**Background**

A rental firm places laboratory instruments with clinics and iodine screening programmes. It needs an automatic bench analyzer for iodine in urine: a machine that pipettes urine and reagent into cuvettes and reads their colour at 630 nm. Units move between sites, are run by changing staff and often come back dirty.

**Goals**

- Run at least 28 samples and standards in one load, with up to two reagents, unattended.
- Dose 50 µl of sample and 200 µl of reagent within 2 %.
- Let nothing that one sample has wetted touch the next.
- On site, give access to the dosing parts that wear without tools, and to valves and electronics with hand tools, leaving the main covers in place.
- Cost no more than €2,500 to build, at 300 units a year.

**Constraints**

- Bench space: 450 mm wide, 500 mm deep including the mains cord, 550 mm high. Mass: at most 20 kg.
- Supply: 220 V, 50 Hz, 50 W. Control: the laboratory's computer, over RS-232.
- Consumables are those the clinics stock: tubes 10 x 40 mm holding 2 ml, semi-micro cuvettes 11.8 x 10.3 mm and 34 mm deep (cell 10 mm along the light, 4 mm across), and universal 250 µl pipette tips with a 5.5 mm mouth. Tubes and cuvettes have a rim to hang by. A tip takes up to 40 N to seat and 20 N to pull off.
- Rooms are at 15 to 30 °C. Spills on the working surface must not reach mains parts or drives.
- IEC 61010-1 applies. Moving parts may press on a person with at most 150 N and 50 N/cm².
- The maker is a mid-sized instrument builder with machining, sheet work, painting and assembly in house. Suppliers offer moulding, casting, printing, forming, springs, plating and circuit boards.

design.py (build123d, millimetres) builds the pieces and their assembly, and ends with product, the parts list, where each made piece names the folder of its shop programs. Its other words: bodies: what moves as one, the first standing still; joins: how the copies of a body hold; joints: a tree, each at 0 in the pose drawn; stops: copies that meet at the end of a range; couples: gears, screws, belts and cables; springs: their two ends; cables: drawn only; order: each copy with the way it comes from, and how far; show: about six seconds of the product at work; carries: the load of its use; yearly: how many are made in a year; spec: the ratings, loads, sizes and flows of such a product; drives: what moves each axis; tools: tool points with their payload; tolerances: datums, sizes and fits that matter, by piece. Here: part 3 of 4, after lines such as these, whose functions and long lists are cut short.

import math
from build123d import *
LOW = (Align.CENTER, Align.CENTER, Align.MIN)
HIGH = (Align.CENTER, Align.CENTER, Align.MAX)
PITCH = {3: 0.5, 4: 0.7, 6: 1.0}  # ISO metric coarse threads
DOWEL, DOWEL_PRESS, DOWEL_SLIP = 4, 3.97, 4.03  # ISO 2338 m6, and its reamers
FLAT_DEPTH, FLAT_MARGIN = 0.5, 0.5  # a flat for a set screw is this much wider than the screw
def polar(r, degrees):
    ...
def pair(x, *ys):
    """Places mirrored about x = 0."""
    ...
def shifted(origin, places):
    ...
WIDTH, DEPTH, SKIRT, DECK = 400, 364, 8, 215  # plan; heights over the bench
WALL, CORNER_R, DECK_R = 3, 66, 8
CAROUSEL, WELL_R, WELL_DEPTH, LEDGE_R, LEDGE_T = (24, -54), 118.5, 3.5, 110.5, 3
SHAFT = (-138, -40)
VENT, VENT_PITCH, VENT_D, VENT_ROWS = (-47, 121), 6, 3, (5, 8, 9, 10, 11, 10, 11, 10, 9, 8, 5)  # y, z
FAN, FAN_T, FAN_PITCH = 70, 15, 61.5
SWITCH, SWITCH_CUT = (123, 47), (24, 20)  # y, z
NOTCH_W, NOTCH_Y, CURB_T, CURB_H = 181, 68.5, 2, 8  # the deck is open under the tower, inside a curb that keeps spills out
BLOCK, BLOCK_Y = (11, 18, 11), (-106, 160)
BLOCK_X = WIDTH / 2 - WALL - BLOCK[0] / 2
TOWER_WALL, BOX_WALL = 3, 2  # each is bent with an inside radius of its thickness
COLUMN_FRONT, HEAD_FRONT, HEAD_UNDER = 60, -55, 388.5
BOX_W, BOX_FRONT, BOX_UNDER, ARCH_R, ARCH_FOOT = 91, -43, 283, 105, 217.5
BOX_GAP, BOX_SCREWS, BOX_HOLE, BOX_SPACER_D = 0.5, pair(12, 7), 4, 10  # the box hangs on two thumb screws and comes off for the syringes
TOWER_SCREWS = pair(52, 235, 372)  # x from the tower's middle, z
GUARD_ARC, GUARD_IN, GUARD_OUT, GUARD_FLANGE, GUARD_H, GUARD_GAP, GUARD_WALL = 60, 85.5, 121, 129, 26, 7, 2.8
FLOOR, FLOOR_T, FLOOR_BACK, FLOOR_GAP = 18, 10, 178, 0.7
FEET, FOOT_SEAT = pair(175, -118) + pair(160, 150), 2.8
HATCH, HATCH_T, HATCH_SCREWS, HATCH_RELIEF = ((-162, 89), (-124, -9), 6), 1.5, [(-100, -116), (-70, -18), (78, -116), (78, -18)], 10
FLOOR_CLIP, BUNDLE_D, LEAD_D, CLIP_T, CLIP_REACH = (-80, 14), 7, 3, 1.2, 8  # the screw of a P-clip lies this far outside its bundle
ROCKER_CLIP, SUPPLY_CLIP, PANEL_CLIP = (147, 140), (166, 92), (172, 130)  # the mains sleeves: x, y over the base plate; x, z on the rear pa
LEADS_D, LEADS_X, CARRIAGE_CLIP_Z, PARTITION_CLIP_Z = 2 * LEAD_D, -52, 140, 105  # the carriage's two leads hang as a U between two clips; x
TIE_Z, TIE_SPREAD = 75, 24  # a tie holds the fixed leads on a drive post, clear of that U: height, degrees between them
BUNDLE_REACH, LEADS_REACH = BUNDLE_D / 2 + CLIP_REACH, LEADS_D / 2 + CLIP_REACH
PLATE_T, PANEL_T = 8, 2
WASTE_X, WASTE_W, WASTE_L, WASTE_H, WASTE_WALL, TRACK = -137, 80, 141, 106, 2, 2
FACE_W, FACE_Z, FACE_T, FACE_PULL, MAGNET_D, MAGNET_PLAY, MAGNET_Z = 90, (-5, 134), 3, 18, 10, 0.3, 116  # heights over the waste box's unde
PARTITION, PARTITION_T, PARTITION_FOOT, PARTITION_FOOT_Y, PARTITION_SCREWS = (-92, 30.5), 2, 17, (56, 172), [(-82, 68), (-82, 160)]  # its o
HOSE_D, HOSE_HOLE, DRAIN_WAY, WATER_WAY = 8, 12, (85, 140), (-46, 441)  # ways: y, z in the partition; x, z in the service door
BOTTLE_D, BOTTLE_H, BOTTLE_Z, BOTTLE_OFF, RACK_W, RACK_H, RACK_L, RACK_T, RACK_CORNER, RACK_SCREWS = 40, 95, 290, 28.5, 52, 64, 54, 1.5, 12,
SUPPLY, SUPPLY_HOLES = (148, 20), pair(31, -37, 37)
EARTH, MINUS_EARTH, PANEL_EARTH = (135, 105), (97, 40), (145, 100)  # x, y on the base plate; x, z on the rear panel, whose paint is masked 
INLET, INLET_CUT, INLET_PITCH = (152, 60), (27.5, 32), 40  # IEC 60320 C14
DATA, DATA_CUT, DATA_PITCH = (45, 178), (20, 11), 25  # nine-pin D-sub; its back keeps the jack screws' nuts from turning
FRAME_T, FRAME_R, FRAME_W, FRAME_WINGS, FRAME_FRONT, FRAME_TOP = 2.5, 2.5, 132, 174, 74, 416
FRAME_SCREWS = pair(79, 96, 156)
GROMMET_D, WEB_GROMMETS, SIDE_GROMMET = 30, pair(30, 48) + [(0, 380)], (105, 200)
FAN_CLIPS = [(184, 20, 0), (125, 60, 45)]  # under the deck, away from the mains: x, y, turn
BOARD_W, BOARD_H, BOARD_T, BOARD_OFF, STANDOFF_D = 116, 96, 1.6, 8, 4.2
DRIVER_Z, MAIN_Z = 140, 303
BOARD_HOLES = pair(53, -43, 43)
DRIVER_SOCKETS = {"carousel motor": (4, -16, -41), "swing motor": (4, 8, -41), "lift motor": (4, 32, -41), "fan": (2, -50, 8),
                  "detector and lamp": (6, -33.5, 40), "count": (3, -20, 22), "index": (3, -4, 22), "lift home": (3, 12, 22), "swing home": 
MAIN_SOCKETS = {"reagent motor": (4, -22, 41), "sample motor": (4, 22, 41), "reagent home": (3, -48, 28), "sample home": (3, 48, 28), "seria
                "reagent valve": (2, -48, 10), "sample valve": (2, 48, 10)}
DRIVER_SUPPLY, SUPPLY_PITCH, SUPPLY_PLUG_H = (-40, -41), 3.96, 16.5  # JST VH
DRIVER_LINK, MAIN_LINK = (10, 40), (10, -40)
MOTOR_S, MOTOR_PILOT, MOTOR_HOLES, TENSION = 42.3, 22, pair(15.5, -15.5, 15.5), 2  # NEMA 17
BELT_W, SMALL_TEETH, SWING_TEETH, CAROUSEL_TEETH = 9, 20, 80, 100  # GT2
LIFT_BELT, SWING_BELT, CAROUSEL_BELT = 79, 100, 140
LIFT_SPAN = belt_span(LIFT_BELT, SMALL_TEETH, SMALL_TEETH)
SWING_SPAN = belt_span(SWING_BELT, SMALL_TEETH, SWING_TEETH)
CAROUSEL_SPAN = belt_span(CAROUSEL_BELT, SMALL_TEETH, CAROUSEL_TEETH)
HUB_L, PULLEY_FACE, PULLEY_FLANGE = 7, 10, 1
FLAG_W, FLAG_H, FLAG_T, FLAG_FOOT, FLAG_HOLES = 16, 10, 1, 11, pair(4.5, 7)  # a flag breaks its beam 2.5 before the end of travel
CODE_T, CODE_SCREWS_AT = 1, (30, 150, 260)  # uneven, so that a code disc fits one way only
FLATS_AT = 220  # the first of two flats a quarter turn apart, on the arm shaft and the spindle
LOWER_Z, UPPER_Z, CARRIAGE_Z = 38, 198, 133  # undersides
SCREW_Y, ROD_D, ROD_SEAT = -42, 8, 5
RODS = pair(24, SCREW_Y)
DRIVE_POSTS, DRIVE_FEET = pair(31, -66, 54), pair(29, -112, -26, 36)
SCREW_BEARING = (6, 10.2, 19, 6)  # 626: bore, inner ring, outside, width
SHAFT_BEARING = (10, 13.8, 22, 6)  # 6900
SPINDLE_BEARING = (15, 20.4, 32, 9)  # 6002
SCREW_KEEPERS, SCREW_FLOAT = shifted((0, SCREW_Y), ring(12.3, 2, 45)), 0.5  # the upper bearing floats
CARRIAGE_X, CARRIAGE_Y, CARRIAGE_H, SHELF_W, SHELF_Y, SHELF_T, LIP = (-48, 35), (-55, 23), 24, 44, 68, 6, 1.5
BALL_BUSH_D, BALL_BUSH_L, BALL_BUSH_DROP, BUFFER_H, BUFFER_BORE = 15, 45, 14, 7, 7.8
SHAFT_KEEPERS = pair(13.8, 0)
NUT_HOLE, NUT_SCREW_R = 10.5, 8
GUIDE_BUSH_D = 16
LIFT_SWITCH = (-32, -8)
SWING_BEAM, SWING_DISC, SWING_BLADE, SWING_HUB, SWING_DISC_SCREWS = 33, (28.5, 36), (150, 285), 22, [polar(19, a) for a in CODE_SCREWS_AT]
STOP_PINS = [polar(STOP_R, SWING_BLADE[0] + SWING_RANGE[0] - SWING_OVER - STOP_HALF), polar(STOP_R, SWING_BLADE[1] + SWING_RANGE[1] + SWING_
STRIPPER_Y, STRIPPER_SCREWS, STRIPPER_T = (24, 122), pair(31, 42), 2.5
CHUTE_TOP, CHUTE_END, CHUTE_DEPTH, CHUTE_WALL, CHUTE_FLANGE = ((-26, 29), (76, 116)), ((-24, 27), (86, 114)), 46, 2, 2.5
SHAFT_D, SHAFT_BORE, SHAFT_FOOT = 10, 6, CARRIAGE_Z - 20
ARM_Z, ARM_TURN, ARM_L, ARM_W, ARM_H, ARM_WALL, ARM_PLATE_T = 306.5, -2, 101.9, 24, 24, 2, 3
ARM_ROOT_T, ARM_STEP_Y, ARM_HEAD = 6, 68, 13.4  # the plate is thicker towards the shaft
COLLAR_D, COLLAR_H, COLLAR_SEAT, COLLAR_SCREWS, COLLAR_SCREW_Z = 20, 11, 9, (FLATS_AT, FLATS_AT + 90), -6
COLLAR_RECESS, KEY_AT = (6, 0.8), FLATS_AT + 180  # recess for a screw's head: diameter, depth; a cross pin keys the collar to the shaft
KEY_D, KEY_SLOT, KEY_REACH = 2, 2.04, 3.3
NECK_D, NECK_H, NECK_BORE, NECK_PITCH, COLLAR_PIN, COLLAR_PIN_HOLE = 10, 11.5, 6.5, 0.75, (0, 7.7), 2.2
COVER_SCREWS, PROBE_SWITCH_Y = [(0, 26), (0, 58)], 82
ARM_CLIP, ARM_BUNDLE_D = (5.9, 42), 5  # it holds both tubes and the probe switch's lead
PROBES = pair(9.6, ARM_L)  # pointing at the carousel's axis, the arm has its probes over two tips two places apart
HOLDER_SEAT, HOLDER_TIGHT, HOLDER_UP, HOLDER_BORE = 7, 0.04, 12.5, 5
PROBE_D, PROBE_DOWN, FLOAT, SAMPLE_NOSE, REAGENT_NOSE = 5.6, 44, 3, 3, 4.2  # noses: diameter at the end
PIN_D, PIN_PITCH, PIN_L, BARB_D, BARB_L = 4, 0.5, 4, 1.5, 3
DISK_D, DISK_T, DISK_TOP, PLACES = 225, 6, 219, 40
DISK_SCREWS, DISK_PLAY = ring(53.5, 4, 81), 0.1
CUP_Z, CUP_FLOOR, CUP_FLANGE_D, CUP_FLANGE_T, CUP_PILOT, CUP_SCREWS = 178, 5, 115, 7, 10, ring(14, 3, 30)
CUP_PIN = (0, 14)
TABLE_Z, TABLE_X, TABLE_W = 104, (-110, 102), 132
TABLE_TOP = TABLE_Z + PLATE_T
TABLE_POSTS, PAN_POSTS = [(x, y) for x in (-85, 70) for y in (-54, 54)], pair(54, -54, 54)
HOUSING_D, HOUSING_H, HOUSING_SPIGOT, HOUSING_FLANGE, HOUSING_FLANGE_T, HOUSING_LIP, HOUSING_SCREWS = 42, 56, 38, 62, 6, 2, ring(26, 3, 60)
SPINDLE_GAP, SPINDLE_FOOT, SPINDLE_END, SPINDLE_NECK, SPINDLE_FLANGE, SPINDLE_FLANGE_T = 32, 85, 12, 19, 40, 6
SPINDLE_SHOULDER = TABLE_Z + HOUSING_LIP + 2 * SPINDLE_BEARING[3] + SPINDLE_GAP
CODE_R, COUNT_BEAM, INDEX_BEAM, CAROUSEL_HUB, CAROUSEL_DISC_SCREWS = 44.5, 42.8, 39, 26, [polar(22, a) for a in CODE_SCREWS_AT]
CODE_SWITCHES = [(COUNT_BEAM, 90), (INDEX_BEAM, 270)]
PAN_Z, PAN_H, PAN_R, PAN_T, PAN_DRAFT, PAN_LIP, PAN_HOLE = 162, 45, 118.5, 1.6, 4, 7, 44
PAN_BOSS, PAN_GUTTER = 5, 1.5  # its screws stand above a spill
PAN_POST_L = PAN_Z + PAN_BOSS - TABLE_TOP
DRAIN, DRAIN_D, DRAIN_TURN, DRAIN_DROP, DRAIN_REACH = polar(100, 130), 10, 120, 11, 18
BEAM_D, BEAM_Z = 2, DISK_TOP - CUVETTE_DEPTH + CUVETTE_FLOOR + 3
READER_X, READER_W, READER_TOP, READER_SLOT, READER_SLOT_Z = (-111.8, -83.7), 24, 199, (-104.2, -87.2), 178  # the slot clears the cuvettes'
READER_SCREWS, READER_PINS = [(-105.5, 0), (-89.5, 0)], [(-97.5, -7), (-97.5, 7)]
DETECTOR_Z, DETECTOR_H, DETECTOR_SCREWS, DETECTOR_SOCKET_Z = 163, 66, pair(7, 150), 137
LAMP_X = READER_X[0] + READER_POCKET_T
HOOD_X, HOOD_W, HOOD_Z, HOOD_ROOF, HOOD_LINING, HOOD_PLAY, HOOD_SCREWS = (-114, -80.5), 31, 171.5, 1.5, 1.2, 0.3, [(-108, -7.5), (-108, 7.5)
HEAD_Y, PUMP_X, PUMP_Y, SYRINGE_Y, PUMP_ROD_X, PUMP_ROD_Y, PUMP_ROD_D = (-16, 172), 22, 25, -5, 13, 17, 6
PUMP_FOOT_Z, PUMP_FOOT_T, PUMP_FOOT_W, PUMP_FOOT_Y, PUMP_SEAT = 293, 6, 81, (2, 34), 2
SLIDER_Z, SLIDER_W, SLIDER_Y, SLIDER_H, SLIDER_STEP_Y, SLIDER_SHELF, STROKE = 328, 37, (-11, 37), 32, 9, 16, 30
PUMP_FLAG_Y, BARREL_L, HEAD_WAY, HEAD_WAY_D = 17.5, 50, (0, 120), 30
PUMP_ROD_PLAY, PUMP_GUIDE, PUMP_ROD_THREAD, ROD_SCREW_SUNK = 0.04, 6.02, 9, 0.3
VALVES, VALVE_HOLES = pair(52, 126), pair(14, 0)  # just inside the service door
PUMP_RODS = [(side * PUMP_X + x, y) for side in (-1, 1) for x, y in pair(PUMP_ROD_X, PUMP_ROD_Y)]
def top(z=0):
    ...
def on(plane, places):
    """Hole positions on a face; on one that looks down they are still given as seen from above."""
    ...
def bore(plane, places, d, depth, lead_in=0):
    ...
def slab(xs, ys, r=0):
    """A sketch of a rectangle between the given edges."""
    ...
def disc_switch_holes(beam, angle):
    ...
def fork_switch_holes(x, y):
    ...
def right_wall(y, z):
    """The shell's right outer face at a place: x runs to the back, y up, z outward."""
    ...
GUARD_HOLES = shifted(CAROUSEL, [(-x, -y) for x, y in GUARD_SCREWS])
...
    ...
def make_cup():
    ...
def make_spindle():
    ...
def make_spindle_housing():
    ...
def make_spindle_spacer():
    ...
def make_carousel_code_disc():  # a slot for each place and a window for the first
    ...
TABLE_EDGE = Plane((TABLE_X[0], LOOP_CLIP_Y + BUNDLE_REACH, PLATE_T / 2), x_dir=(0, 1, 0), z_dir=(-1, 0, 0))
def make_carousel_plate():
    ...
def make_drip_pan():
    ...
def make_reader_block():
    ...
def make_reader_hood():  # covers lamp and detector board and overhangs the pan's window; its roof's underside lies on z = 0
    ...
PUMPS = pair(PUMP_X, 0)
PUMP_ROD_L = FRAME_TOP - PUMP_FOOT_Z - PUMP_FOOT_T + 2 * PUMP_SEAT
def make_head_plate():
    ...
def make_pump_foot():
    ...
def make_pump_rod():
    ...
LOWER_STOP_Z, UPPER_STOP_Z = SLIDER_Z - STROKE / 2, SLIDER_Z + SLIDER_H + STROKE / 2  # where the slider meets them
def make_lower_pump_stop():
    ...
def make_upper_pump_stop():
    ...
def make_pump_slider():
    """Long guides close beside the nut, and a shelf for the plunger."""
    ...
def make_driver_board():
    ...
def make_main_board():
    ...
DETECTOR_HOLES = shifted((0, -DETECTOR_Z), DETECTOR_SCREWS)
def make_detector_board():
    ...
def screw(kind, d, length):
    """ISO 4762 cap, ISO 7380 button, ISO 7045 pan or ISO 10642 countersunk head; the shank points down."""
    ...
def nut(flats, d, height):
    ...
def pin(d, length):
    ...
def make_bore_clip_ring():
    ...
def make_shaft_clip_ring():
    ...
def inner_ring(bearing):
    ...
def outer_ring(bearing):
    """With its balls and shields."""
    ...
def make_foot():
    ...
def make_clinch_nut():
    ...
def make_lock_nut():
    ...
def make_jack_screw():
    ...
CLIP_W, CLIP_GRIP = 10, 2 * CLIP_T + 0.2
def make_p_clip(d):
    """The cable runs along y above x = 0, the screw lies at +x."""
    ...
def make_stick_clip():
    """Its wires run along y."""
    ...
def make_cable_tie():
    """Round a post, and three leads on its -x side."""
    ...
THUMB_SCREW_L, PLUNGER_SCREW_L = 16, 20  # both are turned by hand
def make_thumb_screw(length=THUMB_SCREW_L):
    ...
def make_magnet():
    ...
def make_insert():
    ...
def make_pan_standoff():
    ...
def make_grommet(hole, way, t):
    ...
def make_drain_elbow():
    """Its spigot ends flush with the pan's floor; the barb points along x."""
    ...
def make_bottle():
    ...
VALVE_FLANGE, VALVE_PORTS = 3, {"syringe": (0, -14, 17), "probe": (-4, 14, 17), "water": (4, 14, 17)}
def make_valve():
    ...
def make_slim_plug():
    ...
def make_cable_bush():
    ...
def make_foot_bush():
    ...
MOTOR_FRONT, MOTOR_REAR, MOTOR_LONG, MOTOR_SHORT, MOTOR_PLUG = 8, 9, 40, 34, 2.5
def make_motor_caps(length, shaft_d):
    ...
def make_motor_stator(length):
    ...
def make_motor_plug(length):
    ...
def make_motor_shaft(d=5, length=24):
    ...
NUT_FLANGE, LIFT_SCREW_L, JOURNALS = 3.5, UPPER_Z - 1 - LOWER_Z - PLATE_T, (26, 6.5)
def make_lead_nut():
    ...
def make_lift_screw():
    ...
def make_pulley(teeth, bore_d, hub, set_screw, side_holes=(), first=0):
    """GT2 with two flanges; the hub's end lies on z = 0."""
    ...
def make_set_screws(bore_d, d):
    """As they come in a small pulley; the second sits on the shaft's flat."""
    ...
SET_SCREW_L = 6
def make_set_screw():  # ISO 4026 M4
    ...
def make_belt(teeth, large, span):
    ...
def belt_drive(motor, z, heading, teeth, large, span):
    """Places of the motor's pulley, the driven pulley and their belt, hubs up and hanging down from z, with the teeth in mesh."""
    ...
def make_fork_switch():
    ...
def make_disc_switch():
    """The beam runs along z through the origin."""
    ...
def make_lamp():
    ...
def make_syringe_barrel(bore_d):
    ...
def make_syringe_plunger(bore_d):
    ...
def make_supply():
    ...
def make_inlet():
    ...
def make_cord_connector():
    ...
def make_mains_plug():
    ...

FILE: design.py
def make_data_socket():
    with BuildPart() as socket:
        with BuildSketch():
            RectangleRounded(31, 12.5, 1)
        extrude(amount=1)
        with BuildSketch(top(1)):
            Trapezoid(17, 8, 80)
        extrude(amount=6)
        bore(top(7), [(2.77 * k, -1.4) for k in range(-2, 3)] + [(2.77 * (k + 0.5), 1.4) for k in range(-2, 2)], 1.1, 5)
        with BuildSketch():
            RectangleRounded(DATA_CUT[0] - 0.6, DATA_CUT[1] - 0.6, 2)
        extrude(amount=-8)
        bore(top(1), pair(DATA_PITCH / 2, 0), 3.1, 1)
    return socket.part


SWITCH_TABS, SWITCH_BEHIND = {"live in": (5, 5), "neutral in": (5, -5), "live out": (-5, 5), "neutral out": (-5, -5)}, 22


def make_switch_housing():
    length, width = SWITCH_CUT
    with BuildPart() as housing:
        with BuildSketch():
            RectangleRounded(length + 3, width + 3, 1)
        extrude(amount=2)
        chamfer(housing.faces().sort_by(Axis.Z)[-1].edges(), 0.5)
        Box(length - 0.1, width - 0.1, 14, align=HIGH)
        with BuildSketch(Plane.XZ):  # catches
            Polygon((length / 2 - 0.2, -WALL - 0.05), (length / 2 + 0.7, -WALL - 0.05), (length / 2 - 0.2, -11), align=None)
            mirror(about=Plane.YZ)
        extrude(amount=4.5, both=True)
        with Locations((0, 0, -4)):
            Box(length - 3, width - 3, 7, align=LOW, mode=Mode.SUBTRACT)
        with on(top(-14), SWITCH_TABS.values()):
            Box(0.8, 4.8, SWITCH_BEHIND - 14, align=HIGH)
    return housing.part


def make_switch_rocker():
    half = SWITCH_CUT[0] / 2 - 1.6
    with BuildPart() as rocker:
        with BuildSketch(Plane.XZ):
            Polygon((-half, -4), (half, -4), (half, 2.2), (0, 2.6), (1 - half, 6), (-half, 2), align=None)
        extrude(amount=SWITCH_CUT[1] / 2 - 1.6, both=True)
    return rocker.part


FAN_HUB = 32


def make_fan_frame():
    with BuildPart() as frame:
        with BuildSketch():
            RectangleRounded(FAN, FAN, 4)
            Circle(FAN / 2 - 1.5, mode=Mode.SUBTRACT)
        extrude(amount=FAN_T)
        Cylinder(FAN_HUB / 2, 2.4, align=LOW)
        with PolarLocations(FAN / 4 + 7, 4):
            Box(FAN / 2 - 15, 3.5, 2.4, align=LOW)
        bore(top(FAN_T), FAN_HOLES, 3.4, FAN_T)
    return frame.part


def make_fan_rotor():
    with BuildPart() as rotor:
        with Locations((0, 0, 2.4)):
            Cylinder(FAN_HUB / 2, FAN_T - 3, align=LOW)
        with Locations(*[Rot(0, 0, 360 * k / 7) * Pos(FAN / 4 + 5, 0, 8.6) * Rot(40, 0, 0) for k in range(7)]):
            Box(FAN / 2 - 16, 14, 1)
    return rotor.part


RING_T, RING_REACH, LOCK_T, EARTH_NUT_H = 0.8, 15, 0.5, 3.2


def make_lock_washer():
    with BuildPart() as washer:
        with BuildSketch():
            Circle(4)
            with PolarLocations(4, 11):
                Rectangle(2, 0.5, mode=Mode.SUBTRACT)
            Circle(2.15, mode=Mode.SUBTRACT)
        extrude(amount=LOCK_T)
    return washer.part


def make_ring_terminal():
    with BuildPart() as terminal:
        with BuildSketch():
            Circle(4)
            add(slab((0, RING_REACH), (-2, 2)))
            Circle(2.15, mode=Mode.SUBTRACT)
        extrude(amount=RING_T)
        with Locations(Location((RING_REACH, 0, 2), (0, 90, 0))):
            Cylinder(1.9, 8, align=HIGH)
    return terminal.part


PLUG_H = 10

def make_socket(poles):
    with BuildPart() as socket:
        Box(2.5 * poles + 2.4, 5.75, 7, align=LOW)
        Box(2.5 * poles + 0.6, 4.2, PLUG_H, align=LOW)
        with Locations((0, -2.2, 7)):
            Box(2.5 * poles - 2, 1.2, 1.5, align=LOW)
    return socket.part


def make_supply_socket():
    with BuildPart() as socket:
        with Locations((0, -0.5, 0)):
            Box(2 * SUPPLY_PITCH, 8.5, 3.2, align=LOW)
        Box(2 * SUPPLY_PITCH, 6.4, SUPPLY_PLUG_H, align=LOW)
        with Locations((0, 4, 7)):
            Box(4, 2, SUPPLY_PLUG_H - 7, align=LOW)
    return socket.part


def make_link_socket():
    with BuildPart() as socket:
        Box(33, 8.9, 9, align=LOW)
        Box(30, 6, PLUG_H + 4, align=LOW)
        with Locations((0, -3.4, 9)):
            Box(3.8, 1.2, 2, align=LOW)
    return socket.part


# ---------------------------------------------------------------- Places
FLIP = Rot(180, 0, 0)
DRIVE, TABLE, TOWER = Pos(*SHAFT), Pos(*CAROUSEL), Pos(CAROUSEL[0], 0)
ARM = DRIVE * Pos(0, 0, ARM_Z) * Rot(0, 0, ARM_TURN)
LOWER_TOP, UPPER_TOP, CARRIAGE_TOP, HEAD_TOP = LOWER_Z + PLATE_T, UPPER_Z + PLATE_T, CARRIAGE_Z + CARRIAGE_H, FRAME_TOP + PLATE_T
PANEL_OUT, STRIPPER_Z = FLOOR_BACK + PANEL_T, UPPER_TOP + CHUTE_FLANGE


def up(frame, places, z):
    return [frame * Pos(x, y, z) for x, y in places]


def down(frame, places, z):
    return [place * FLIP for place in up(frame, places, z)]


def to_back(places, y):
    """Things on a face that looks to the back, placed by x and z."""
    return [Plane((x, y, z), x_dir=(-1, 0, 0), z_dir=(0, 1, 0)).location for x, z in places]


def behind(places, y):
    return to_back(shifted((CAROUSEL[0], 0), places), y)


def level(place, z):
    """The same axis and turn at another height."""
    return Pos(0, 0, z - place.position.Z) * place


HOME = Location()
LIFT_MOTOR_AT = DRIVE * Pos(*LIFT_MOTOR, LOWER_TOP) * Rot(0, 0, -90) * FLIP
SWING_MOTOR_AT = DRIVE * Pos(*SWING_MOTOR, CARRIAGE_Z + SHELF_T) * Rot(0, 0, 180) * FLIP  # its plug faces the shaft, clear of the posts
CAROUSEL_MOTOR_AT = TABLE * Pos(CAROUSEL_SPAN, 0, TABLE_TOP) * FLIP
PUMP_MOTORS_AT = down(TOWER, pair(PUMP_X, PUMP_Y), HEAD_TOP)
LIFT_AT = [DRIVE * p for p in belt_drive(LIFT_MOTOR, LOWER_Z, 90, LIFT_BELT, SMALL_TEETH, LIFT_SPAN)]
SWING_AT = [DRIVE * p for p in belt_drive(SWING_MOTOR, CARRIAGE_Z - 1, -90, SWING_BELT, SWING_TEETH, SWING_SPAN)]
CAROUSEL_AT = [TABLE * p for p in belt_drive((CAROUSEL_SPAN, 0), TABLE_Z, 180, CAROUSEL_BELT, CAROUSEL_TEETH, CAROUSEL_SPAN)]
SWING_DISC_Z, CAROUSEL_DISC_Z = CARRIAGE_Z - 1 - HUB_L, TABLE_Z - HUB_L


def seen_from(place, spots):
    return [tuple(round(v, 3) for v in (place.inverse() * spot).position)[:2] for spot in spots]


def facing_flats(pulley, first_flat):
    """The angle on an upturned pulley from which its two set screws meet a shaft's flats."""
    (x, y), = seen_from(pulley, [Pos(pulley.position) * Pos(*polar(1000, first_flat + 90))])
    return math.degrees(math.atan2(y, x))


SWING_FIRST, CAROUSEL_FIRST = facing_flats(SWING_AT[1], ARM_TURN + FLATS_AT), facing_flats(CAROUSEL_AT[1], FLATS_AT)
SET_SCREWS_AT = [pulley * radial(d / 2 - FLAT_DEPTH + SET_SCREW_L, first + angle, HUB_L / 2).location
                 for pulley, d, first in ((SWING_AT[1], SHAFT_D, SWING_FIRST), (CAROUSEL_AT[1], SPINDLE_END, CAROUSEL_FIRST)) for angle in (0, 90)]
SWING_PULLEY_HOLES = seen_from(SWING_AT[1], up(DRIVE, SWING_DISC_SCREWS, 0))
CAROUSEL_PULLEY_HOLES = seen_from(CAROUSEL_AT[1], up(TABLE, CAROUSEL_DISC_SCREWS, 0))
SCREW_BEARINGS_AT = [DRIVE * Pos(0, SCREW_Y, z) for z in (LOWER_TOP - SCREW_BEARING[3], UPPER_Z)]
SHAFT_BEARINGS_AT = [DRIVE * Pos(0, 0, z) for z in (CARRIAGE_Z + LIP, CARRIAGE_TOP - SHAFT_BEARING[3])]
SPINDLE_BEARINGS_AT = [TABLE * Pos(0, 0, z) for z in (TABLE_Z + HOUSING_LIP, SPINDLE_SHOULDER - SPINDLE_BEARING[3])]
KEEPERS_AT = up(DRIVE, SCREW_KEEPERS, LOWER_TOP) + up(DRIVE, SHAFT_KEEPERS, CARRIAGE_TOP) + down(DRIVE, SCREW_KEEPERS, UPPER_Z)
DISC_SWITCHES_AT = [DRIVE * Rot(0, 0, 180) * Pos(SWING_BEAM, 0, CARRIAGE_Z) * FLIP] + [TABLE * Rot(0, 0, a) * Pos(r, 0, TABLE_Z) * FLIP for r, a in CODE_SWITCHES]
FORK_SWITCHES_AT = down(DRIVE, [LIFT_SWITCH], UPPER_Z) + up(TOWER, pair(PUMP_X, PUMP_FLAG_Y), PUMP_FOOT_Z + PUMP_FOOT_T) + up(ARM, [(0, PROBE_SWITCH_Y)], ARM_PLATE_T)
FLAGS_AT = up(DRIVE, [LIFT_SWITCH], CARRIAGE_TOP) + down(TOWER, pair(PUMP_X, PUMP_FLAG_Y), SLIDER_Z)
SLIDERS_AT = up(TOWER, PUMPS, SLIDER_Z)
BARRELS_AT, PLUNGERS_AT = (up(TOWER, pair(PUMP_X, SYRINGE_Y), z) for z in (FRAME_TOP, SLIDER_Z + SLIDER_SHELF))
BORES = 2.06, 3.26  # 100 and 250 microlitres over the stroke
VALVES_AT = up(TOWER, VALVES, HEAD_TOP)
DRIVER_AT, MAIN_AT = behind([(0, DRIVER_Z), (0, MAIN_Z)], FRAME_FRONT + BOARD_OFF)
DETECTOR_AT = TABLE * Plane((READER_X[1], 0, DETECTOR_Z), x_dir=(0, 1, 0), z_dir=(1, 0, 0)).location
LAMP_AT = TABLE * Plane((LAMP_X, 0, BEAM_Z), x_dir=(0, 1, 0), z_dir=(1, 0, 0)).location
SOCKETS = {name: (poles, board * Pos(x, y, BOARD_T)) for board, table in ((DRIVER_AT, DRIVER_SOCKETS), (MAIN_AT, MAIN_SOCKETS)) for name, (poles, x, y) in table.items()}
SOCKETS["reader"] = 4, DETECTOR_AT * Pos(0, DETECTOR_SOCKET_Z - DETECTOR_Z, BOARD_T)
SUPPLY_SOCKET_AT = DRIVER_AT * Pos(*DRIVER_SUPPLY, BOARD_T)
LINKS_AT = [DRIVER_AT * Pos(*DRIVER_LINK, BOARD_T), MAIN_AT * Pos(*MAIN_LINK, BOARD_T)]
INLET_AT, DATA_AT = to_back([INLET, DATA], PANEL_OUT)
SWITCH_AT, FAN_AT = right_wall(*SWITCH).location, right_wall(*VENT).location * Pos(0, 0, -WALL) * FLIP
STUD_AT = to_back([PANEL_EARTH], PANEL_OUT)[0] * FLIP
EARTHS_AT = [Pos(*EARTH, FLOOR), STUD_AT * Pos(0, 0, PANEL_T), Pos(*MINUS_EARTH, FLOOR)]
RINGS_AT = [place * Pos(0, 0, LOCK_T + step * k) * Rot(0, 0, a) for place, step, turns in zip(EARTHS_AT, (RING_T, RING_T + EARTH_NUT_H, 0), ((0, -90), (0, 180), (-90,))) for k, a in enumerate(turns)]
SUPPLY_AT = Pos(*SUPPLY, FLOOR)
CLIPS = {  # the bundle's diameter and the clip's place
    "floor": (BUNDLE_D, Pos(*FLOOR_CLIP, FLOOR) * Rot(0, 0, 90)),
    "loop": (BUNDLE_D, TABLE * Pos(0, -BUNDLE_REACH, TABLE_Z) * TABLE_EDGE.location),
    "rocker": (BUNDLE_D, Pos(*ROCKER_CLIP, FLOOR) * Rot(0, 0, 90)),
    "supply": (BUNDLE_D, Pos(*SUPPLY_CLIP, FLOOR + PAN_POST_L)),
    "carriage": (LEADS_D, DRIVE * Pos(-LEADS_REACH, 0, CARRIAGE_Z) * CARRIAGE_BACK.location),
    "partition": (LEADS_D, from_back(PARTITION[1]).location * Pos(SHAFT[0] + LEADS_X, PARTITION_CLIP_Z)),
    "arm": (ARM_BUNDLE_D, ARM * Pos(*ARM_CLIP, ARM_ROOT_T) * Rot(0, 0, 180)),
    "panel": (BUNDLE_D, to_back([PANEL_CLIP], FLOOR_BACK)[0] * FLIP)}
CLIP_SCREWS_AT = [place * Pos(d / 2 + CLIP_REACH, 0, CLIP_GRIP) for d, place in CLIPS.values()]  # the last is a nut
TIE_AT = DRIVE * Pos(*DRIVE_POSTS[2], TIE_Z)
FAN_CLIPS_AT = [Pos(x, y, DECK_UNDER) * Rot(0, 0, turn) * FLIP for x, y, turn in FAN_CLIPS]
CLINCH_NUTS_AT = (up(TOWER, FRAME_SCREWS, FLOOR + FRAME_T) + down(TOWER, FRAME_SCREWS, FRAME_TOP - FRAME_T) + [place * FLIP for place in behind(FRAME_WING_SCREWS, FLOOR_BACK - FRAME_T) + to_back(RACK_HOLES, FLOOR_BACK)]
                  + to_back([PARTITION_NUT], PARTITION[1] + PARTITION_T))
WASTE_AT, RACK_AT = Pos(WASTE_X, PANEL_OUT, FLOOR - TRACK), Pos(0, PANEL_OUT, BOTTLE_Z)
FACE_AT, BOTTLE_AT = to_back([(WASTE_X, FLOOR - TRACK)], PANEL_OUT)[0], RACK_AT * Pos(0, BOTTLE_OFF, RACK_T)
DRAIN_AT = TABLE * Pos(*DRAIN, PAN_Z) * Rot(0, 0, DRAIN_TURN)
HOSE_GROMMETS_AT = [Pos(PARTITION[0] - PARTITION_T / 2, *DRAIN_WAY) * Rot(0, 90, 0), *to_back([WATER_WAY], FLOOR_BACK + PANEL_T / 2)]
PLUG_AT = Location((-10, 208, 0))


def sockets(poles):
    return [place for n, place in SOCKETS.values() if n == poles]


def clips(d):
    return [place for size, place in CLIPS.values() if size == d]


if __name__ == "__main__":
    cap10, cap12 = (screw("cap", 3, n) for n in (10, 12))
    button8, button10, button16, button40 = (screw("button", 4, n) for n in (8, 10, 16, 40))
    pan6, pan8, sunk10, sunk12 = screw("pan", 3, 6), screw("pan", 3, 8), screw("sunk", 3, 10), screw("sunk", 3, 12)
    lead_nut, motor_shaft = make_lead_nut(), make_motor_shaft()
    AXIS_MOTORS, MOTOR_PULLEYS = [LIFT_MOTOR_AT, CAROUSEL_MOTOR_AT], [LIFT_AT[0], CAROUSEL_AT[0], SWING_AT[0]]

    def each(places, piece):
        return [place * piece for place in places]

    def within(frames, places, z):
        return [spot for frame in frames for spot in up(frame, places, z)]

    assembly = Compound(children=[
        Pos(0, 0, FLOOR - FLOOR_T) * make_base_plate(),  # Base plate-1
        *each(up(HOME, FEET, SKIRT), make_foot()),  # Foot
        *each(up(HOME, FEET, SKIRT - FOOT_SEAT), sleeve(10.6, 4.3, 1)),  # Foot washer
        *each(down(HOME, FEET, SKIRT - FOOT_SEAT), button10),  # Foot screw
        Pos(0, 0, SKIRT - HATCH_T) * make_hatch(),  # Hatch-1
        *each(down(HOME, HATCH_SCREWS, SKIRT - HATCH_T), button10),  # Hatch screw
        HOME * make_base_shell(),  # Base shell-1
        HOME * make_deck(),  # Deck-1
        TOWER * Pos(0, NOTCH_Y, DECK_UNDER) * make_curb(),  # Curb-1
        *each(up(HOME, pair(BLOCK_X, *BLOCK_Y), FLOOR) + behind(TOWER_SCREWS, COLUMN_FRONT + TOWER_WALL), make_shell_block()),  # Shell block
        *each(down(HOME, pair(BLOCK_X, *BLOCK_Y), FLOOR) + behind(TOWER_SCREWS, FRAME_FRONT), make_insert()),  # Insert
        *each(down(HOME, pair(BLOCK_X, *BLOCK_Y), SKIRT), button16),  # Shell screw
        TOWER * make_tower_cover(),  # Tower cover-1
        TOWER * Plane.YZ.offset(BAND_W / 2).location * make_right_tower_side(),  # Right tower side-1
        TOWER * Plane((-BAND_W / 2, 0, 0), x_dir=(0, -1, 0), z_dir=(-1, 0, 0)).location * make_left_tower_side(),  # Left tower side-1
        TOWER * make_hanging_box(),  # Hanging box-1
        TOWER * Pos(0, 0, BOX_UNDER) * make_box_floor(),  # Box floor-1
        *each(up(TOWER, BOX_SCREWS, BOX_UNDER + BOX_WALL), make_box_spacer()),  # Box spacer
        *each(down(TOWER, BOX_SCREWS, BOX_UNDER), make_thumb_screw()),  # Thumb screw
        *each(behind(TOWER_SCREWS, FRAME_FRONT + FRAME_T), button10),  # Tower screw
        TABLE * Pos(0, 0, DECK) * Rot(0, 0, 180) * make_guard(),  # Guard-1
        *each(up(HOME, GUARD_HOLES, DECK + GUARD_WALL), screw("pan", 2.9, 9.5)),  # Guard screw
        DRIVE * Pos(0, 0, DECK) * make_deck_bush(),  # Deck bush-1
        WASTE_AT * make_waste_box(),  # Waste box-1
        WASTE_AT * from_back(WASTE_WALL - WASTE_L).location * make_waste_box_end(),  # Waste box end-1
        FACE_AT * make_waste_box_face(),  # Waste box face-1
        FACE_AT * Pos(0, MAGNET_Z) * make_magnet(),  # Waste box magnet-1
        HOME * make_partition(),  # Partition-1
        *each(up(HOME, PARTITION_SCREWS, FLOOR + PARTITION_T), button10),  # Partition screw
        *each(HOSE_GROMMETS_AT, make_grommet(HOSE_HOLE, HOSE_D, PANEL_T)),  # Hose grommet
        TOWER * make_tower_frame(),  # Tower frame-1
        *each(CLINCH_NUTS_AT, make_clinch_nut()),  # Clinch nut
        *each(down(TOWER, FRAME_SCREWS, SKIRT) + up(TOWER, FRAME_SCREWS, HEAD_TOP), button16),  # Frame screw
        *each(behind(WEB_GROMMETS, FRAME_FRONT + FRAME_T / 2) + [TOWER * Pos(FRAME_W / 2 - FRAME_T / 2, *SIDE_GROMMET) * Rot(0, 90, 0)], make_grommet(GROMMET_D, GROMMET_D - 6, FRAME_T)),  # Grommet
        from_back(PANEL_OUT).location * make_rear_panel(),  # Rear panel-1
        *each(to_back(PANEL_SCREWS, PANEL_OUT), button10),  # Panel screw
        from_back(PANEL_OUT).location * make_service_door(),  # Service door-1
        *each(to_back(DOOR_SCREWS, PANEL_OUT), button10),  # Door screw
        RACK_AT * make_bottle_rack(),  # Bottle rack-1
        *each(to_back(RACK_HOLES, PANEL_OUT + RACK_T), button10),  # Rack screw
        BOTTLE_AT * make_bottle(),  # Water bottle-1

        *each(up(DRIVE, DRIVE_FEET, FLOOR), make_drive_foot()),  # Drive foot
        *each(down(DRIVE, DRIVE_FEET, SKIRT), button40),  # Drive foot screw
        DRIVE * Pos(0, 0, LOWER_Z) * make_lower_drive_plate(),  # Lower drive plate-1
        DRIVE * Pos(0, 0, UPPER_Z) * make_upper_drive_plate(),  # Upper drive plate-1
        *each(up(DRIVE, DRIVE_POSTS, LOWER_TOP), make_drive_post()),  # Drive post
        *each(down(DRIVE, DRIVE_POSTS, LOWER_Z) + up(DRIVE, DRIVE_POSTS, UPPER_TOP) + down(TABLE, TABLE_POSTS, SKIRT) + up(TABLE, TABLE_POSTS, TABLE_TOP), button16),  # Post screw
        *each(up(DRIVE, RODS, LOWER_TOP - ROD_SEAT), pin(ROD_D, UPPER_Z - LOWER_TOP + 2 * ROD_SEAT - 0.5)),  # Guide rod
        *each(up(DRIVE, RODS, LOWER_TOP) + up(DRIVE, RODS, UPPER_Z - BUFFER_H), sleeve(BALL_BUSH_D, BUFFER_BORE, BUFFER_H)),  # Buffer
        level(LIFT_AT[1], LOWER_TOP) * FLIP * make_lift_screw(),  # Lift screw-1
        DRIVE * Pos(0, SCREW_Y, CARRIAGE_TOP) * lead_nut,  # Lift nut-1
        *each(SCREW_BEARINGS_AT, outer_ring(SCREW_BEARING)),  # Screw bearing outer ring
        *each(SCREW_BEARINGS_AT, inner_ring(SCREW_BEARING)),  # Screw bearing inner ring
        DRIVE * Pos(0, SCREW_Y, LOWER_Z) * sleeve(10, 6.1, PLATE_T - SCREW_BEARING[3]),  # Screw shim-1
        *each(KEEPERS_AT, sleeve(9, 3.2, 0.8)),  # Bearing keeper
        *each([place * Pos(0, 0, 0.8) for place in KEEPERS_AT], pan6),  # Keeper screw
        *each(AXIS_MOTORS, make_motor_caps(MOTOR_LONG, 5)),  # Axis motor caps
        *each(AXIS_MOTORS, make_motor_stator(MOTOR_LONG)),  # Axis motor stator
        *each(AXIS_MOTORS, make_motor_plug(MOTOR_LONG)),  # Axis motor plug
        *each([level(LIFT_AT[0], LOWER_TOP), level(CAROUSEL_AT[0], TABLE_TOP)], motor_shaft),  # Axis motor shaft
        *each(within(AXIS_MOTORS + PUMP_MOTORS_AT, MOTOR_HOLES, PLATE_T), cap12),  # Motor screw
        *each(MOTOR_PULLEYS, make_pulley(SMALL_TEETH, 5, 16, 3)),  # Motor pulley
        *each(MOTOR_PULLEYS, make_set_screws(5, 3)),  # Motor pulley set screws
        LIFT_AT[1] * make_pulley(SMALL_TEETH, 6, 16, 3),  # Screw pulley-1
        LIFT_AT[1] * make_set_screws(6, 3),  # Screw pulley set screws-1
        LIFT_AT[2] * make_belt(LIFT_BELT, SMALL_TEETH, LIFT_SPAN),  # Lift belt-1
        DRIVE * Pos(0, 0, UPPER_Z) * spacer(GUIDE_BUSH_D, SHAFT_D, PLATE_T),  # Guide bush-1
        DRIVE * Pos(0, 0, UPPER_TOP) * make_chute(),  # Chute-1
        DRIVE * Pos(0, 0, STRIPPER_Z) * make_tip_stripper(),  # Tip stripper-1
        *each(up(DRIVE, STRIPPER_SCREWS, STRIPPER_Z + STRIPPER_T), sunk12),  # Stripper screw
        *each(FORK_SWITCHES_AT[:3], make_fork_switch()),  # Optical home switch
        *each(within(FORK_SWITCHES_AT[:3], fork_switch_holes(0, 0), 3) + within(DISC_SWITCHES_AT, disc_switch_holes(0, 0), 3), pan8),  # Switch screw
        *each(DISC_SWITCHES_AT, make_disc_switch()),  # Optical disc switch
        *each(FLAGS_AT, make_home_flag()),  # Home flag
        *each(within(FLAGS_AT, FLAG_HOLES, FLAG_T), pan8),  # Flag screw

        DRIVE * Pos(0, 0, CARRIAGE_Z) * make_carriage(),  # Carriage-1
        *each(up(DRIVE, RODS, CARRIAGE_Z - BALL_BUSH_DROP), spacer(BALL_BUSH_D, ROD_D + 0.04, BALL_BUSH_L)),  # Ball bush
        *each(up(DRIVE, CARRIAGE_NUT_SCREWS, CARRIAGE_TOP + NUT_FLANGE) + within(SLIDERS_AT, pair(NUT_SCREW_R, PUMP_Y), SLIDER_H + NUT_FLANGE), cap10),  # Nut screw
        *each(SHAFT_BEARINGS_AT, outer_ring(SHAFT_BEARING)),  # Shaft bearing outer ring
        *each(SHAFT_BEARINGS_AT, inner_ring(SHAFT_BEARING)),  # Shaft bearing inner ring
        DRIVE * Pos(0, 0, CARRIAGE_Z + LIP + SHAFT_BEARING[3]) * make_carriage_spacer(),  # Carriage spacer-1
        *each(up(DRIVE, STOP_PINS, CARRIAGE_Z - 8.5), pin(DOWEL, 16)),  # Stop pin
        SWING_MOTOR_AT * make_motor_caps(MOTOR_SHORT, 5),  # Swing motor caps-1
        SWING_MOTOR_AT * make_motor_stator(MOTOR_SHORT),  # Swing motor stator-1
        SWING_MOTOR_AT * make_motor_plug(MOTOR_SHORT),  # Swing motor plug-1
        level(SWING_AT[0], CARRIAGE_Z + SHELF_T) * motor_shaft,  # Swing motor shaft-1
        *each(up(SWING_MOTOR_AT, MOTOR_HOLES, SHELF_T), cap10),  # Swing motor screw
        SWING_AT[2] * make_belt(SWING_BELT, SWING_TEETH, SWING_SPAN),  # Swing belt-1
        SWING_AT[1] * make_pulley(SWING_TEETH, SHAFT_D, SWING_HUB, 4, SWING_PULLEY_HOLES, SWING_FIRST),  # Swing pulley-1
        *each(SET_SCREWS_AT, make_set_screw()),  # Pulley set screw
        DRIVE * Pos(0, 0, SWING_DISC_Z) * make_swing_code_disc(),  # Swing code disc-1
        *each(up(DRIVE, SWING_DISC_SCREWS, SWING_DISC_Z + CODE_T) + up(TABLE, CAROUSEL_DISC_SCREWS, CAROUSEL_DISC_Z + CODE_T), pan6),  # Code disc screw
        DRIVE * Pos(0, 0, CARRIAGE_Z - 1) * sleeve(13.5, SHAFT_D + 0.1, LIP + 1),  # Shaft shim-1
        level(ARM, SHAFT_FOOT) * Rot(0, 0, FLATS_AT) * make_arm_shaft(),  # Arm shaft-1
        DRIVE * Pos(0, 0, CARRIAGE_TOP) * make_shaft_clip_ring(),  # Shaft circlip-1
        DRIVE * Pos(0, 0, SHAFT_FOOT) * make_foot_bush(),  # Shaft foot bush-1

        ARM * make_arm_collar(),  # Arm collar-1
        *each([ARM * radial(SHAFT_D / 2 - FLAT_DEPTH + 5, a, COLLAR_SCREW_Z).location for a in COLLAR_SCREWS], screw("button", 3, 5)),  # Collar screw
        ARM * radial(KEY_REACH, KEY_AT, COLLAR_SCREW_Z).location * pin(KEY_D, 6),  # Key pin-1
        ARM * Pos(*COLLAR_PIN, -3.2) * pin(2, 6),  # Collar pin-1
        ARM * make_arm_plate(),  # Arm plate-1
        ARM * Pos(0, 0, ARM_ROOT_T) * Rot(0, 0, 30) * nut(16, NECK_D, 5),  # Collar nut-1
        ARM * Pos(0, 0, NECK_H) * make_cable_bush(),  # Cable bush-1
        ARM * make_arm_cover(),  # Arm cover-1
        *each(down(ARM, COVER_SCREWS, 0), screw("pan", 2.9, 13)),  # Cover screw
        *each(up(FORK_SWITCHES_AT[3], fork_switch_holes(0, 0), 3), pan6),  # Probe switch screw
        FORK_SWITCHES_AT[3] * make_fork_switch(),  # Probe switch-1
        FORK_SWITCHES_AT[3] * make_slim_plug(),  # Probe switch plug-1
        *each(up(ARM, PROBES, 0), make_probe_holder()),  # Probe holder
        ARM * Pos(*PROBES[0]) * make_sample_probe(),  # Sample probe-1
        ARM * Pos(*PROBES[1]) * make_reagent_probe(),  # Reagent probe-1
        *each(up(ARM, PROBES, -PROBE_DOWN), make_probe_capillary()),  # Probe capillary
        ARM * Pos(0, 0, HOLDER_UP) * make_probe_yoke(),  # Probe yoke-1
        *each([place * Rot(0, 0, 30) for place in up(ARM, PROBES, SPRING_Z)], nut(7, PIN_D, 2)),  # Probe nut
        ARM * Pos(0, ARM_L, SPRING_Z) * make_probe_spring(),  # Probe spring-1
        ARM * Pos(0, ARM_L, ARM_PLATE_T) * make_spring_post(),  # Spring post-1

        ARM * Pos(0, ARM_L) * FLIP * sunk10,  # Spring post screw-1

        *each(up(TABLE, TABLE_POSTS, FLOOR), make_carousel_post()),  # Carousel post
        TABLE * Pos(0, 0, TABLE_Z) * make_carousel_plate(),  # Carousel plate-1
        TABLE * Pos(0, 0, TABLE_Z) * make_spindle_housing(),  # Spindle housing-1
        *each(up(TABLE, HOUSING_SCREWS, TABLE_TOP + HOUSING_FLANGE_T), screw("button", 4, 12)),  # Housing screw
        *each(SPINDLE_BEARINGS_AT, outer_ring(SPINDLE_BEARING)),  # Spindle bearing outer ring
        *each(SPINDLE_BEARINGS_AT, inner_ring(SPINDLE_BEARING)),  # Spindle bearing inner ring
        SPINDLE_BEARINGS_AT[0] * Pos(0, 0, SPINDLE_BEARING[3]) * make_spindle_spacer(),  # Spindle spacer-1
        TABLE * Pos(0, 0, SPINDLE_SHOULDER + 0.1) * make_bore_clip_ring(),  # Housing circlip-1
        TABLE * Pos(0, 0, SPINDLE_FOOT) * Rot(0, 0, FLATS_AT) * make_spindle(),  # Spindle-1
        TABLE * Pos(*CUP_PIN, CUP_Z - SPINDLE_FLANGE_T) * pin(DOWEL, 10),  # Cup pin-1
        TABLE * Pos(0, 0, TABLE_Z) * sleeve(20, 15.3, HOUSING_LIP),  # Wave spring-1
        CAROUSEL_AT[1] * make_pulley(CAROUSEL_TEETH, SPINDLE_END, CAROUSEL_HUB, 4, CAROUSEL_PULLEY_HOLES, CAROUSEL_FIRST),  # Carousel pulley-1
        CAROUSEL_AT[2] * make_belt(CAROUSEL_BELT, CAROUSEL_TEETH, CAROUSEL_SPAN),  # Carousel belt-1
        TABLE * Pos(0, 0, CAROUSEL_DISC_Z) * make_carousel_code_disc(),  # Carousel code disc-1
        TABLE * Pos(0, 0, CUP_Z) * make_cup(),  # Cup-1
        *each(up(TABLE, CUP_SCREWS, CUP_Z + CUP_FLOOR), button10),  # Cup screw
        TABLE * Pos(0, 0, DISK_TOP - DISK_T) * make_carousel_disk(),  # Carousel disk-1
        *each(up(TABLE, DISK_SCREWS, DISK_TOP), sunk12),  # Disk screw
        *each(up(TABLE, PAN_POSTS, TABLE_TOP), make_pan_standoff()),  # Pan standoff
        TABLE * Pos(0, 0, PAN_Z) * make_drip_pan(),  # Drip pan-1
        DRAIN_AT * make_drain_elbow(),  # Drain elbow-1
        *each(up(TABLE, PAN_POSTS, PAN_Z + PAN_BOSS + PAN_T), button10),  # Pan screw
        TABLE * Pos(0, 0, TABLE_TOP) * make_reader_block(),  # Reader block-1
        *each(up(TABLE, READER_PINS, TABLE_Z), pin(DOWEL, 16)),  # Reader pin
        *each(down(TABLE, READER_SCREWS, TABLE_Z), button16),  # Reader screw
        LAMP_AT * make_lamp(),  # Reader LED-1
        DETECTOR_AT * make_detector_board(),  # Detector board-1
        TABLE * Pos(0, 0, READER_TOP) * make_reader_hood(),  # Reader hood-1
        *each(up(TABLE, HOOD_SCREWS, READER_TOP + HOOD_ROOF), pan6),  # Hood screw

        TOWER * Pos(0, 0, FRAME_TOP) * make_head_plate(),  # Head plate-1
        TOWER * Pos(0, 0, PUMP_FOOT_Z) * make_pump_foot(),  # Pump foot-1
        *each(up(TOWER, PUMP_RODS, FRAME_TOP + PUMP_SEAT - PUMP_ROD_L), make_pump_rod()),  # Pump rod
        *each(up(TOWER, PUMP_RODS, HEAD_TOP - ROD_SCREW_SUNK), sunk12),  # Upper rod screw
        *each(down(TOWER, PUMP_RODS, PUMP_FOOT_Z), cap12),  # Rod screw
        *each(up(TOWER, PUMP_RODS, PUMP_FOOT_Z + PUMP_FOOT_T), make_lower_pump_stop()),  # Lower pump stop
        *each(up(TOWER, PUMP_RODS, UPPER_STOP_Z), make_upper_pump_stop()),  # Upper pump stop
        *each(PUMP_MOTORS_AT, make_motor_caps(MOTOR_SHORT, 8)),  # Pump motor caps
        *each(PUMP_MOTORS_AT, make_motor_stator(MOTOR_SHORT)),  # Pump motor stator
        *each(PUMP_MOTORS_AT, make_motor_plug(MOTOR_SHORT)),  # Pump motor plug
        *each(PUMP_MOTORS_AT, make_motor_shaft(8, 100)),  # Pump screw
        *each(down(TOWER, pair(PUMP_X, PUMP_Y), SLIDER_Z + SLIDER_H + NUT_FLANGE), lead_nut),  # Pump nut
        *each(SLIDERS_AT, make_pump_slider()),  # Pump slider
        BARRELS_AT[0] * make_syringe_barrel(BORES[0]),  # Sample syringe barrel-1
        PLUNGERS_AT[0] * make_syringe_plunger(BORES[0]),  # Sample syringe plunger-1
        BARRELS_AT[1] * make_syringe_barrel(BORES[1]),  # Reagent syringe barrel-1
        PLUNGERS_AT[1] * make_syringe_plunger(BORES[1]),  # Reagent syringe plunger-1
        *each(down(TOWER, pair(PUMP_X, SYRINGE_Y), SLIDER_Z), make_thumb_screw(PLUNGER_SCREW_L)),  # Plunger screw
        *each(VALVES_AT, make_valve()),  # Valve
        *each(within(VALVES_AT, VALVE_HOLES, VALVE_FLANGE), cap10),  # Valve screw

        DRIVER_AT * make_driver_board(),  # Driver board-1
        MAIN_AT * make_main_board(),  # Main board-1
        *each(within([DRIVER_AT, MAIN_AT], BOARD_HOLES, -BOARD_OFF), sleeve(STANDOFF_D, 3, BOARD_OFF)),  # Board standoff
        *each(within([DRIVER_AT, MAIN_AT], BOARD_HOLES, BOARD_T) + up(DETECTOR_AT, DETECTOR_HOLES, BOARD_T), pan6),  # Board screw
        *each(sockets(2), make_socket(2)),  # Two-pole socket and plug
        *each(sockets(3), make_socket(3)),  # Three-pole socket and plug
        *each(sockets(4), make_socket(4)),  # Four-pole socket and plug
        *each(sockets(6), make_socket(6)),  # Six-pole socket and plug
        *each(LINKS_AT, make_link_socket()),  # Link socket and plug
        SUPPLY_SOCKET_AT * make_supply_socket(),  # Supply socket and plug-1
        SUPPLY_AT * make_supply(),  # Power supply-1
        *each(down(Pos(*SUPPLY), SUPPLY_HOLES, SKIRT), cap12),  # Supply screw
        INLET_AT * make_inlet(),  # Mains inlet-1
        *each(up(INLET_AT, pair(INLET_PITCH / 2, 0), 3), sunk10),  # Inlet screw
        INLET_AT * make_cord_connector(),  # Cord connector-1
        PLUG_AT * make_mains_plug(),  # Mains plug-1
        DATA_AT * make_data_socket(),  # Data socket-1
        *each(up(DATA_AT, pair(DATA_PITCH / 2, 0), 1), make_jack_screw()),  # Jack screw
        *each([place * Rot(0, 0, 90) for place in down(INLET_AT, pair(INLET_PITCH / 2, 0), -PANEL_T) + down(DATA_AT, pair(DATA_PITCH / 2, 0), -PANEL_T)], nut(5.5, 3, 2.4)),  # Socket nut
        SWITCH_AT * make_switch_housing(),  # Mains switch housing-1
        SWITCH_AT * make_switch_rocker(),  # Mains switch rocker-1
        FAN_AT * make_fan_frame(),  # Fan frame-1
        FAN_AT * make_fan_rotor(),  # Fan rotor-1
        *each(down(FAN_AT, FAN_HOLES, -WALL), screw("button", 2.5, 25)),  # Fan screw
        *each(up(FAN_AT, FAN_HOLES, FAN_T), make_lock_nut()),  # Fan nut
        *each(clips(BUNDLE_D), make_p_clip(BUNDLE_D)),  # Bundle clip
        *each(clips(LEADS_D), make_p_clip(LEADS_D)),  # Lead clip
        *each(clips(ARM_BUNDLE_D), make_p_clip(ARM_BUNDLE_D)),  # Arm clip
        *each(CLIP_SCREWS_AT[:-1], button8),  # Clip screw
        *each(to_back([PANEL_CLIP_BOLT], PANEL_OUT), button10),  # Clip bolt
        CLIP_SCREWS_AT[-1] * nut(7, 4, EARTH_NUT_H),  # Clip nut-1
        Pos(*CLIP_POST, FLOOR) * make_pan_standoff(),  # Clip standoff-1
        *each(FAN_CLIPS_AT, make_stick_clip()),  # Fan wire clip
        TIE_AT * make_cable_tie(),  # Cable tie-1
        *each(RINGS_AT, make_ring_terminal()),  # Earth ring terminal
        *each(EARTHS_AT, make_lock_washer()),  # Toothed lock washer
        *each([RINGS_AT[k] * Pos(0, 0, RING_T) for k in (1, 4)], button10),  # Earth screw
        STUD_AT * pin(4, 12),  # Earth stud-1
        *each([place * Pos(0, 0, RING_T) for place in RINGS_AT[2:4]], nut(7, 4, EARTH_NUT_H)),  # Earth nut
    ])


# ---------------------------------------------------------------- Product
def made(name, material, finish, **more):
    return {name: {"folder": name.lower().replace(" ", "_"), "material": material, "finish": finish, **more}}


def bought(what, finishes, **more):
    """One bought thing; finishes names its pieces, each with its finish or with (finish, grams, threads)."""
    entries = {}
    for name, data in finishes.items():
        finish, grams, threads = (*data, None)[:3] if isinstance(data, tuple) else (data, None, None)
        entries[name] = {"bought": what, "finish": finish, **({"grams": grams} if grams else {}), **({"threads": threads} if threads else {}), **more}
    return entries


def standard(what, *names, finish="stainless steel"):
    return bought(what, dict.fromkeys(names, finish))


def threads(places, d, z0, z1, male=False, pitch=None):
    return [{"male": male, "d": d, "pitch": pitch or PITCH[d], "from": [x, y, z0], "to": [x, y, z1]} for x, y in places]


def pulley_entry(name, teeth, bore_d, hub, d, grams, side_holes=(), first=0):
    """The small pulleys come with their set screws."""
    across = lambda male, *spans: [{"male": male, "d": d, "pitch": PITCH[d], "from": [*polar(a, first + angle), HUB_L / 2], "to": [*polar(b, first + angle), HUB_L / 2]} for angle, (a, b) in zip((0, 90), spans)]
    r = bore_d / 2
    screws = {name + " set screws": ("black steel", 0.6, across(True, (r, r + 5), (r - FLAT_DEPTH, r - FLAT_DEPTH + 5)))} if teeth == SMALL_TEETH else {}
    return bought(f"timing pulley GT2, {teeth} teeth, 9 mm belt, bore {bore_d}" + ", three M3 holes in its side" * bool(side_holes),
                  {name: ("aluminium", grams, across(False, (r, hub / 2), (r, hub / 2)) + threads(side_holes, 3, HUB_L, HUB_L + 7)), **screws})


def motor_entry(name, what, stator, more):
    return bought(what, {name + " caps": ("aluminium", 53, threads(MOTOR_HOLES, 3, 0, -4.5)), name + " stator": ("black paint", stator), name + " plug": ("white plastic", 0.5), **more})


def bearing_entry(name, number):
    return standard(f"BEARING {number}", name + " outer ring", name + " inner ring", finish="ground steel")


AXIS = [(0, 0)]
POLES = {2: "Two", 3: "Three", 4: "Four", 6: "Six"}
GREY, BLUE, ALLOY, STAINLESS = "#c9cac6 paint", "#8fc3ea paint", "aluminium 6061-T6", "stainless steel 304"
PIECES = {
    **{k: v for name in ("Base shell", "Deck", "Curb", "Tower cover", "Right tower side", "Left tower side", "Hanging box", "Box floor") for k, v in made(name, "ABS V0", GREY).items()},
    **{k: v for name in ("Waste box", "Waste box end", "Waste box face", "Shell block", "Box spacer") for k, v in made(name, "ABS", "#c9cac6 plastic").items()},
    **made("Guard", "PA12", GREY), **made("Arm cover", "PA12", BLUE), **made("Chute", "PA12", "#c9cac6 plastic"), **made("Reader hood", "PA12", "black paint"),
    **made("Deck bush", "acetal (POM)", "black plastic"), **made("Drip pan", "ABS", "black plastic"),
    **{k: v for name in ("Rear panel", "Service door", "Hatch", "Partition") for k, v in made(name, "steel DC01", GREY).items()}, **made("Tower frame", "steel DC01", "zinc steel"),
    **{k: v for name in ("Base plate", "Lower drive plate", "Upper drive plate", "Carriage", "Carriage spacer", "Drive foot", "Drive post", "Carousel post", "Carousel plate",
                         "Spindle housing", "Spindle spacer", "Head plate", "Pump foot", "Arm plate") for k, v in made(name, ALLOY, "aluminium").items()},
    **{k: v for name in ("Carousel disk", "Cup", "Reader block") for k, v in made(name, ALLOY, "black anodised").items()},
    **{k: v for name in ("Arm shaft", "Tip stripper", "Bottle rack", "Home flag", "Swing code disc", "Carousel code disc", "Probe yoke", "Probe spring") for k, v in made(name, STAINLESS, "stainless steel").items()},
    **{k: v for name in ("Spindle", "Pump rod") for k, v in made(name, "stainless steel 303", "stainless steel").items()},
    **made("Probe holder", "brass C360", "nickel"),  # the probe slides in its bare bore, on PTFE grease
    **{k: v for name in ("Spring post", "Arm collar") for k, v in made(name, "stainless steel 303", "stainless steel").items()},
    **{k: v for name in ("Sample probe", "Reagent probe", "Probe capillary") for k, v in made(name, "stainless steel 316", "stainless steel").items()},
    **{k: v for name in ("Pump slider", "Lower pump stop", "Upper pump stop") for k, v in made(name, "acetal (POM)", "white plastic").items()},
    **made("Driver board", "FR4", "green plastic"), **made("Main board", "FR4", "green plastic"), **made("Detector board", "FR4", "green plastic"),

    # Collar screws, probe nuts, the spring post's screw and the pulleys' set screws go in with thread lock; probe nuts take 0.3 N m.
    **standard("ISO7380 M4x10", "Tower screw", "Panel screw", "Door screw", "Hatch screw", "Cup screw", "Pan screw", "Earth screw", "Foot screw", "Clip bolt", "Partition screw", "Rack screw"),
    **standard("ISO7380 M4x8", "Clip screw"), **standard("ISO7380 M4x12", "Housing screw"),
    **standard("ISO7380 M4x16", "Shell screw", "Frame screw", "Post screw", "Reader screw"), **standard("ISO7380 M4x40", "Drive foot screw"),
    **standard("ISO4762 M3x10", "Nut screw", "Swing motor screw", "Valve screw"), **standard("ISO4762 M3x12", "Motor screw", "Rod screw", "Supply screw"),
    **standard("ISO7045 M3x6", "Keeper screw", "Code disc screw", "Probe switch screw", "Board screw", "Hood screw"), **standard("ISO7045 M3x8", "Switch screw", "Flag screw"),
    **standard("ISO10642 M3x12", "Disk screw", "Stripper screw", "Upper rod screw"), **standard("ISO10642 M3x10", "Inlet screw", "Spring post screw"), **standard("ISO7380 M3x5", "Collar screw", finish="blackened steel"),
    **standard("TAPPING 2.9x9.5", "Guard screw"), **standard("TAPPING 2.9x13", "Cover screw"), **standard("ISO7380 M2.5x25", "Fan screw", finish="blackened steel"),
    **standard("ISO10511 M2.5", "Fan nut"), **standard("CLINCH M4", "Clinch nut", finish="zinc steel"),
    **standard("ISO2338 4x16", "Stop pin", "Reader pin"), **standard("ISO2338 4x10", "Cup pin"), **standard("ISO2338 2x6", "Collar pin", "Key pin"),
    **standard("ISO4026 M4x6", "Pulley set screw", finish="blackened steel"), **standard("MAGNET 10x3", "Waste box magnet", finish="nickel"), **standard("ISO4035 M10x0.75", "Collar nut"), **standard("ISO4032 M4", "Earth nut", "Clip nut"),
    **standard("STUD M4x12", "Earth stud"), **standard("STANDOFF M3x8", "Board standoff"), **standard("INSERT M4x8", "Insert", finish="brass"), **standard("ISO4032 M3", "Socket nut"), **standard("ISO4035 M4x0.5", "Probe nut"),
    **bought("knurled thumb screw DIN 653 M3 x 16", {"Thumb screw": ("stainless steel", 3.1, threads(AXIS, 3, 0, -THUMB_SCREW_L, True))}, material=STAINLESS),
    **bought("knurled thumb screw DIN 653 M3 x 20", {"Plunger screw": ("stainless steel", 3.3, threads(AXIS, 3, 0, -PLUNGER_SCREW_L, True))}, material=STAINLESS),
    **standard("large washer ISO 7093 M3", "Bearing keeper"), **standard("spacer ring 6 x 10 x 2", "Screw shim"), **standard("spacer ring 10 x 13.5 x 2.5", "Shaft shim"),
    **bought("shaft circlip DIN 471 10 x 1, groove 9.6 x 1.1", {"Shaft circlip": ("blackened spring steel", 0.427)}, material="spring steel"),
    **bought("bore circlip DIN 472 32 x 1.2, groove 33.7 x 1.3", {"Housing circlip": ("blackened spring steel", 2.277)}, material="spring steel"),
    **bought("wave spring 15 x 20, 3.5 free, 40 N at 2", {"Wave spring": ("stainless steel", 0.8)}),
    **bearing_entry("Screw bearing", 626), **bearing_entry("Shaft bearing", 6900), **bearing_entry("Spindle bearing", 6002),
    **bought("hardened ground shaft 8 h6", {"Guide rod": "ground steel"}, material="hardened shaft steel"),
    **bought("linear ball bush 8 x 15 x 45, long, 431 N", {"Ball bush": ("ground steel", 31)}),
    **bought("sintered bronze bush 10 x 16 x 8", {"Guide bush": "bronze"}, material="sintered bronze"),
    **bought("rubber ring buffer 15 x 7 for a rod of 8", {"Buffer": "black rubber"}, material="rubber"),
    **bought("rubber grommet for a 30 mm hole, 30 x 24, 2.5 mm panel", {"Grommet": ("black rubber", 4.3)}, material="rubber", flexible=True),
    **bought("rubber grommet for a 12 mm hole, 12 x 8, 2 mm panel", {"Hose grommet": ("black rubber", 0.7)}, material="rubber", flexible=True),
    **bought("ABS hose elbow, gluing spigot 10, barb for a hose of 6", {"Drain elbow": "black plastic"}, material="ABS"),
    **bought("HDPE bottle 100 ml, 40 x 95, screw cap with two tube ports", {"Water bottle": ("white plastic", 16)}, material="HDPE"),
    **bought("3/2 solenoid isolation valve, PTFE wetted, 24 V 2.4 W, orifice 0.8, 1.5 mm hose stubs", {"Valve": ("dark grey plastic", 40)}, material="PTFE"),
    **bought("slotted optical home switch 5 V, 3 mm gap, on in the dark, with JST SH socket and plug of 4 x 2.8", {"Probe switch": ("black plastic", 1.5), "Probe switch plug": ("white plastic", 0.1)}),
    **bought("nylon cable bush with a flange, for a 6.5 mm hole, 13.5 long", {"Cable bush": "white plastic"}, material="pa66"),
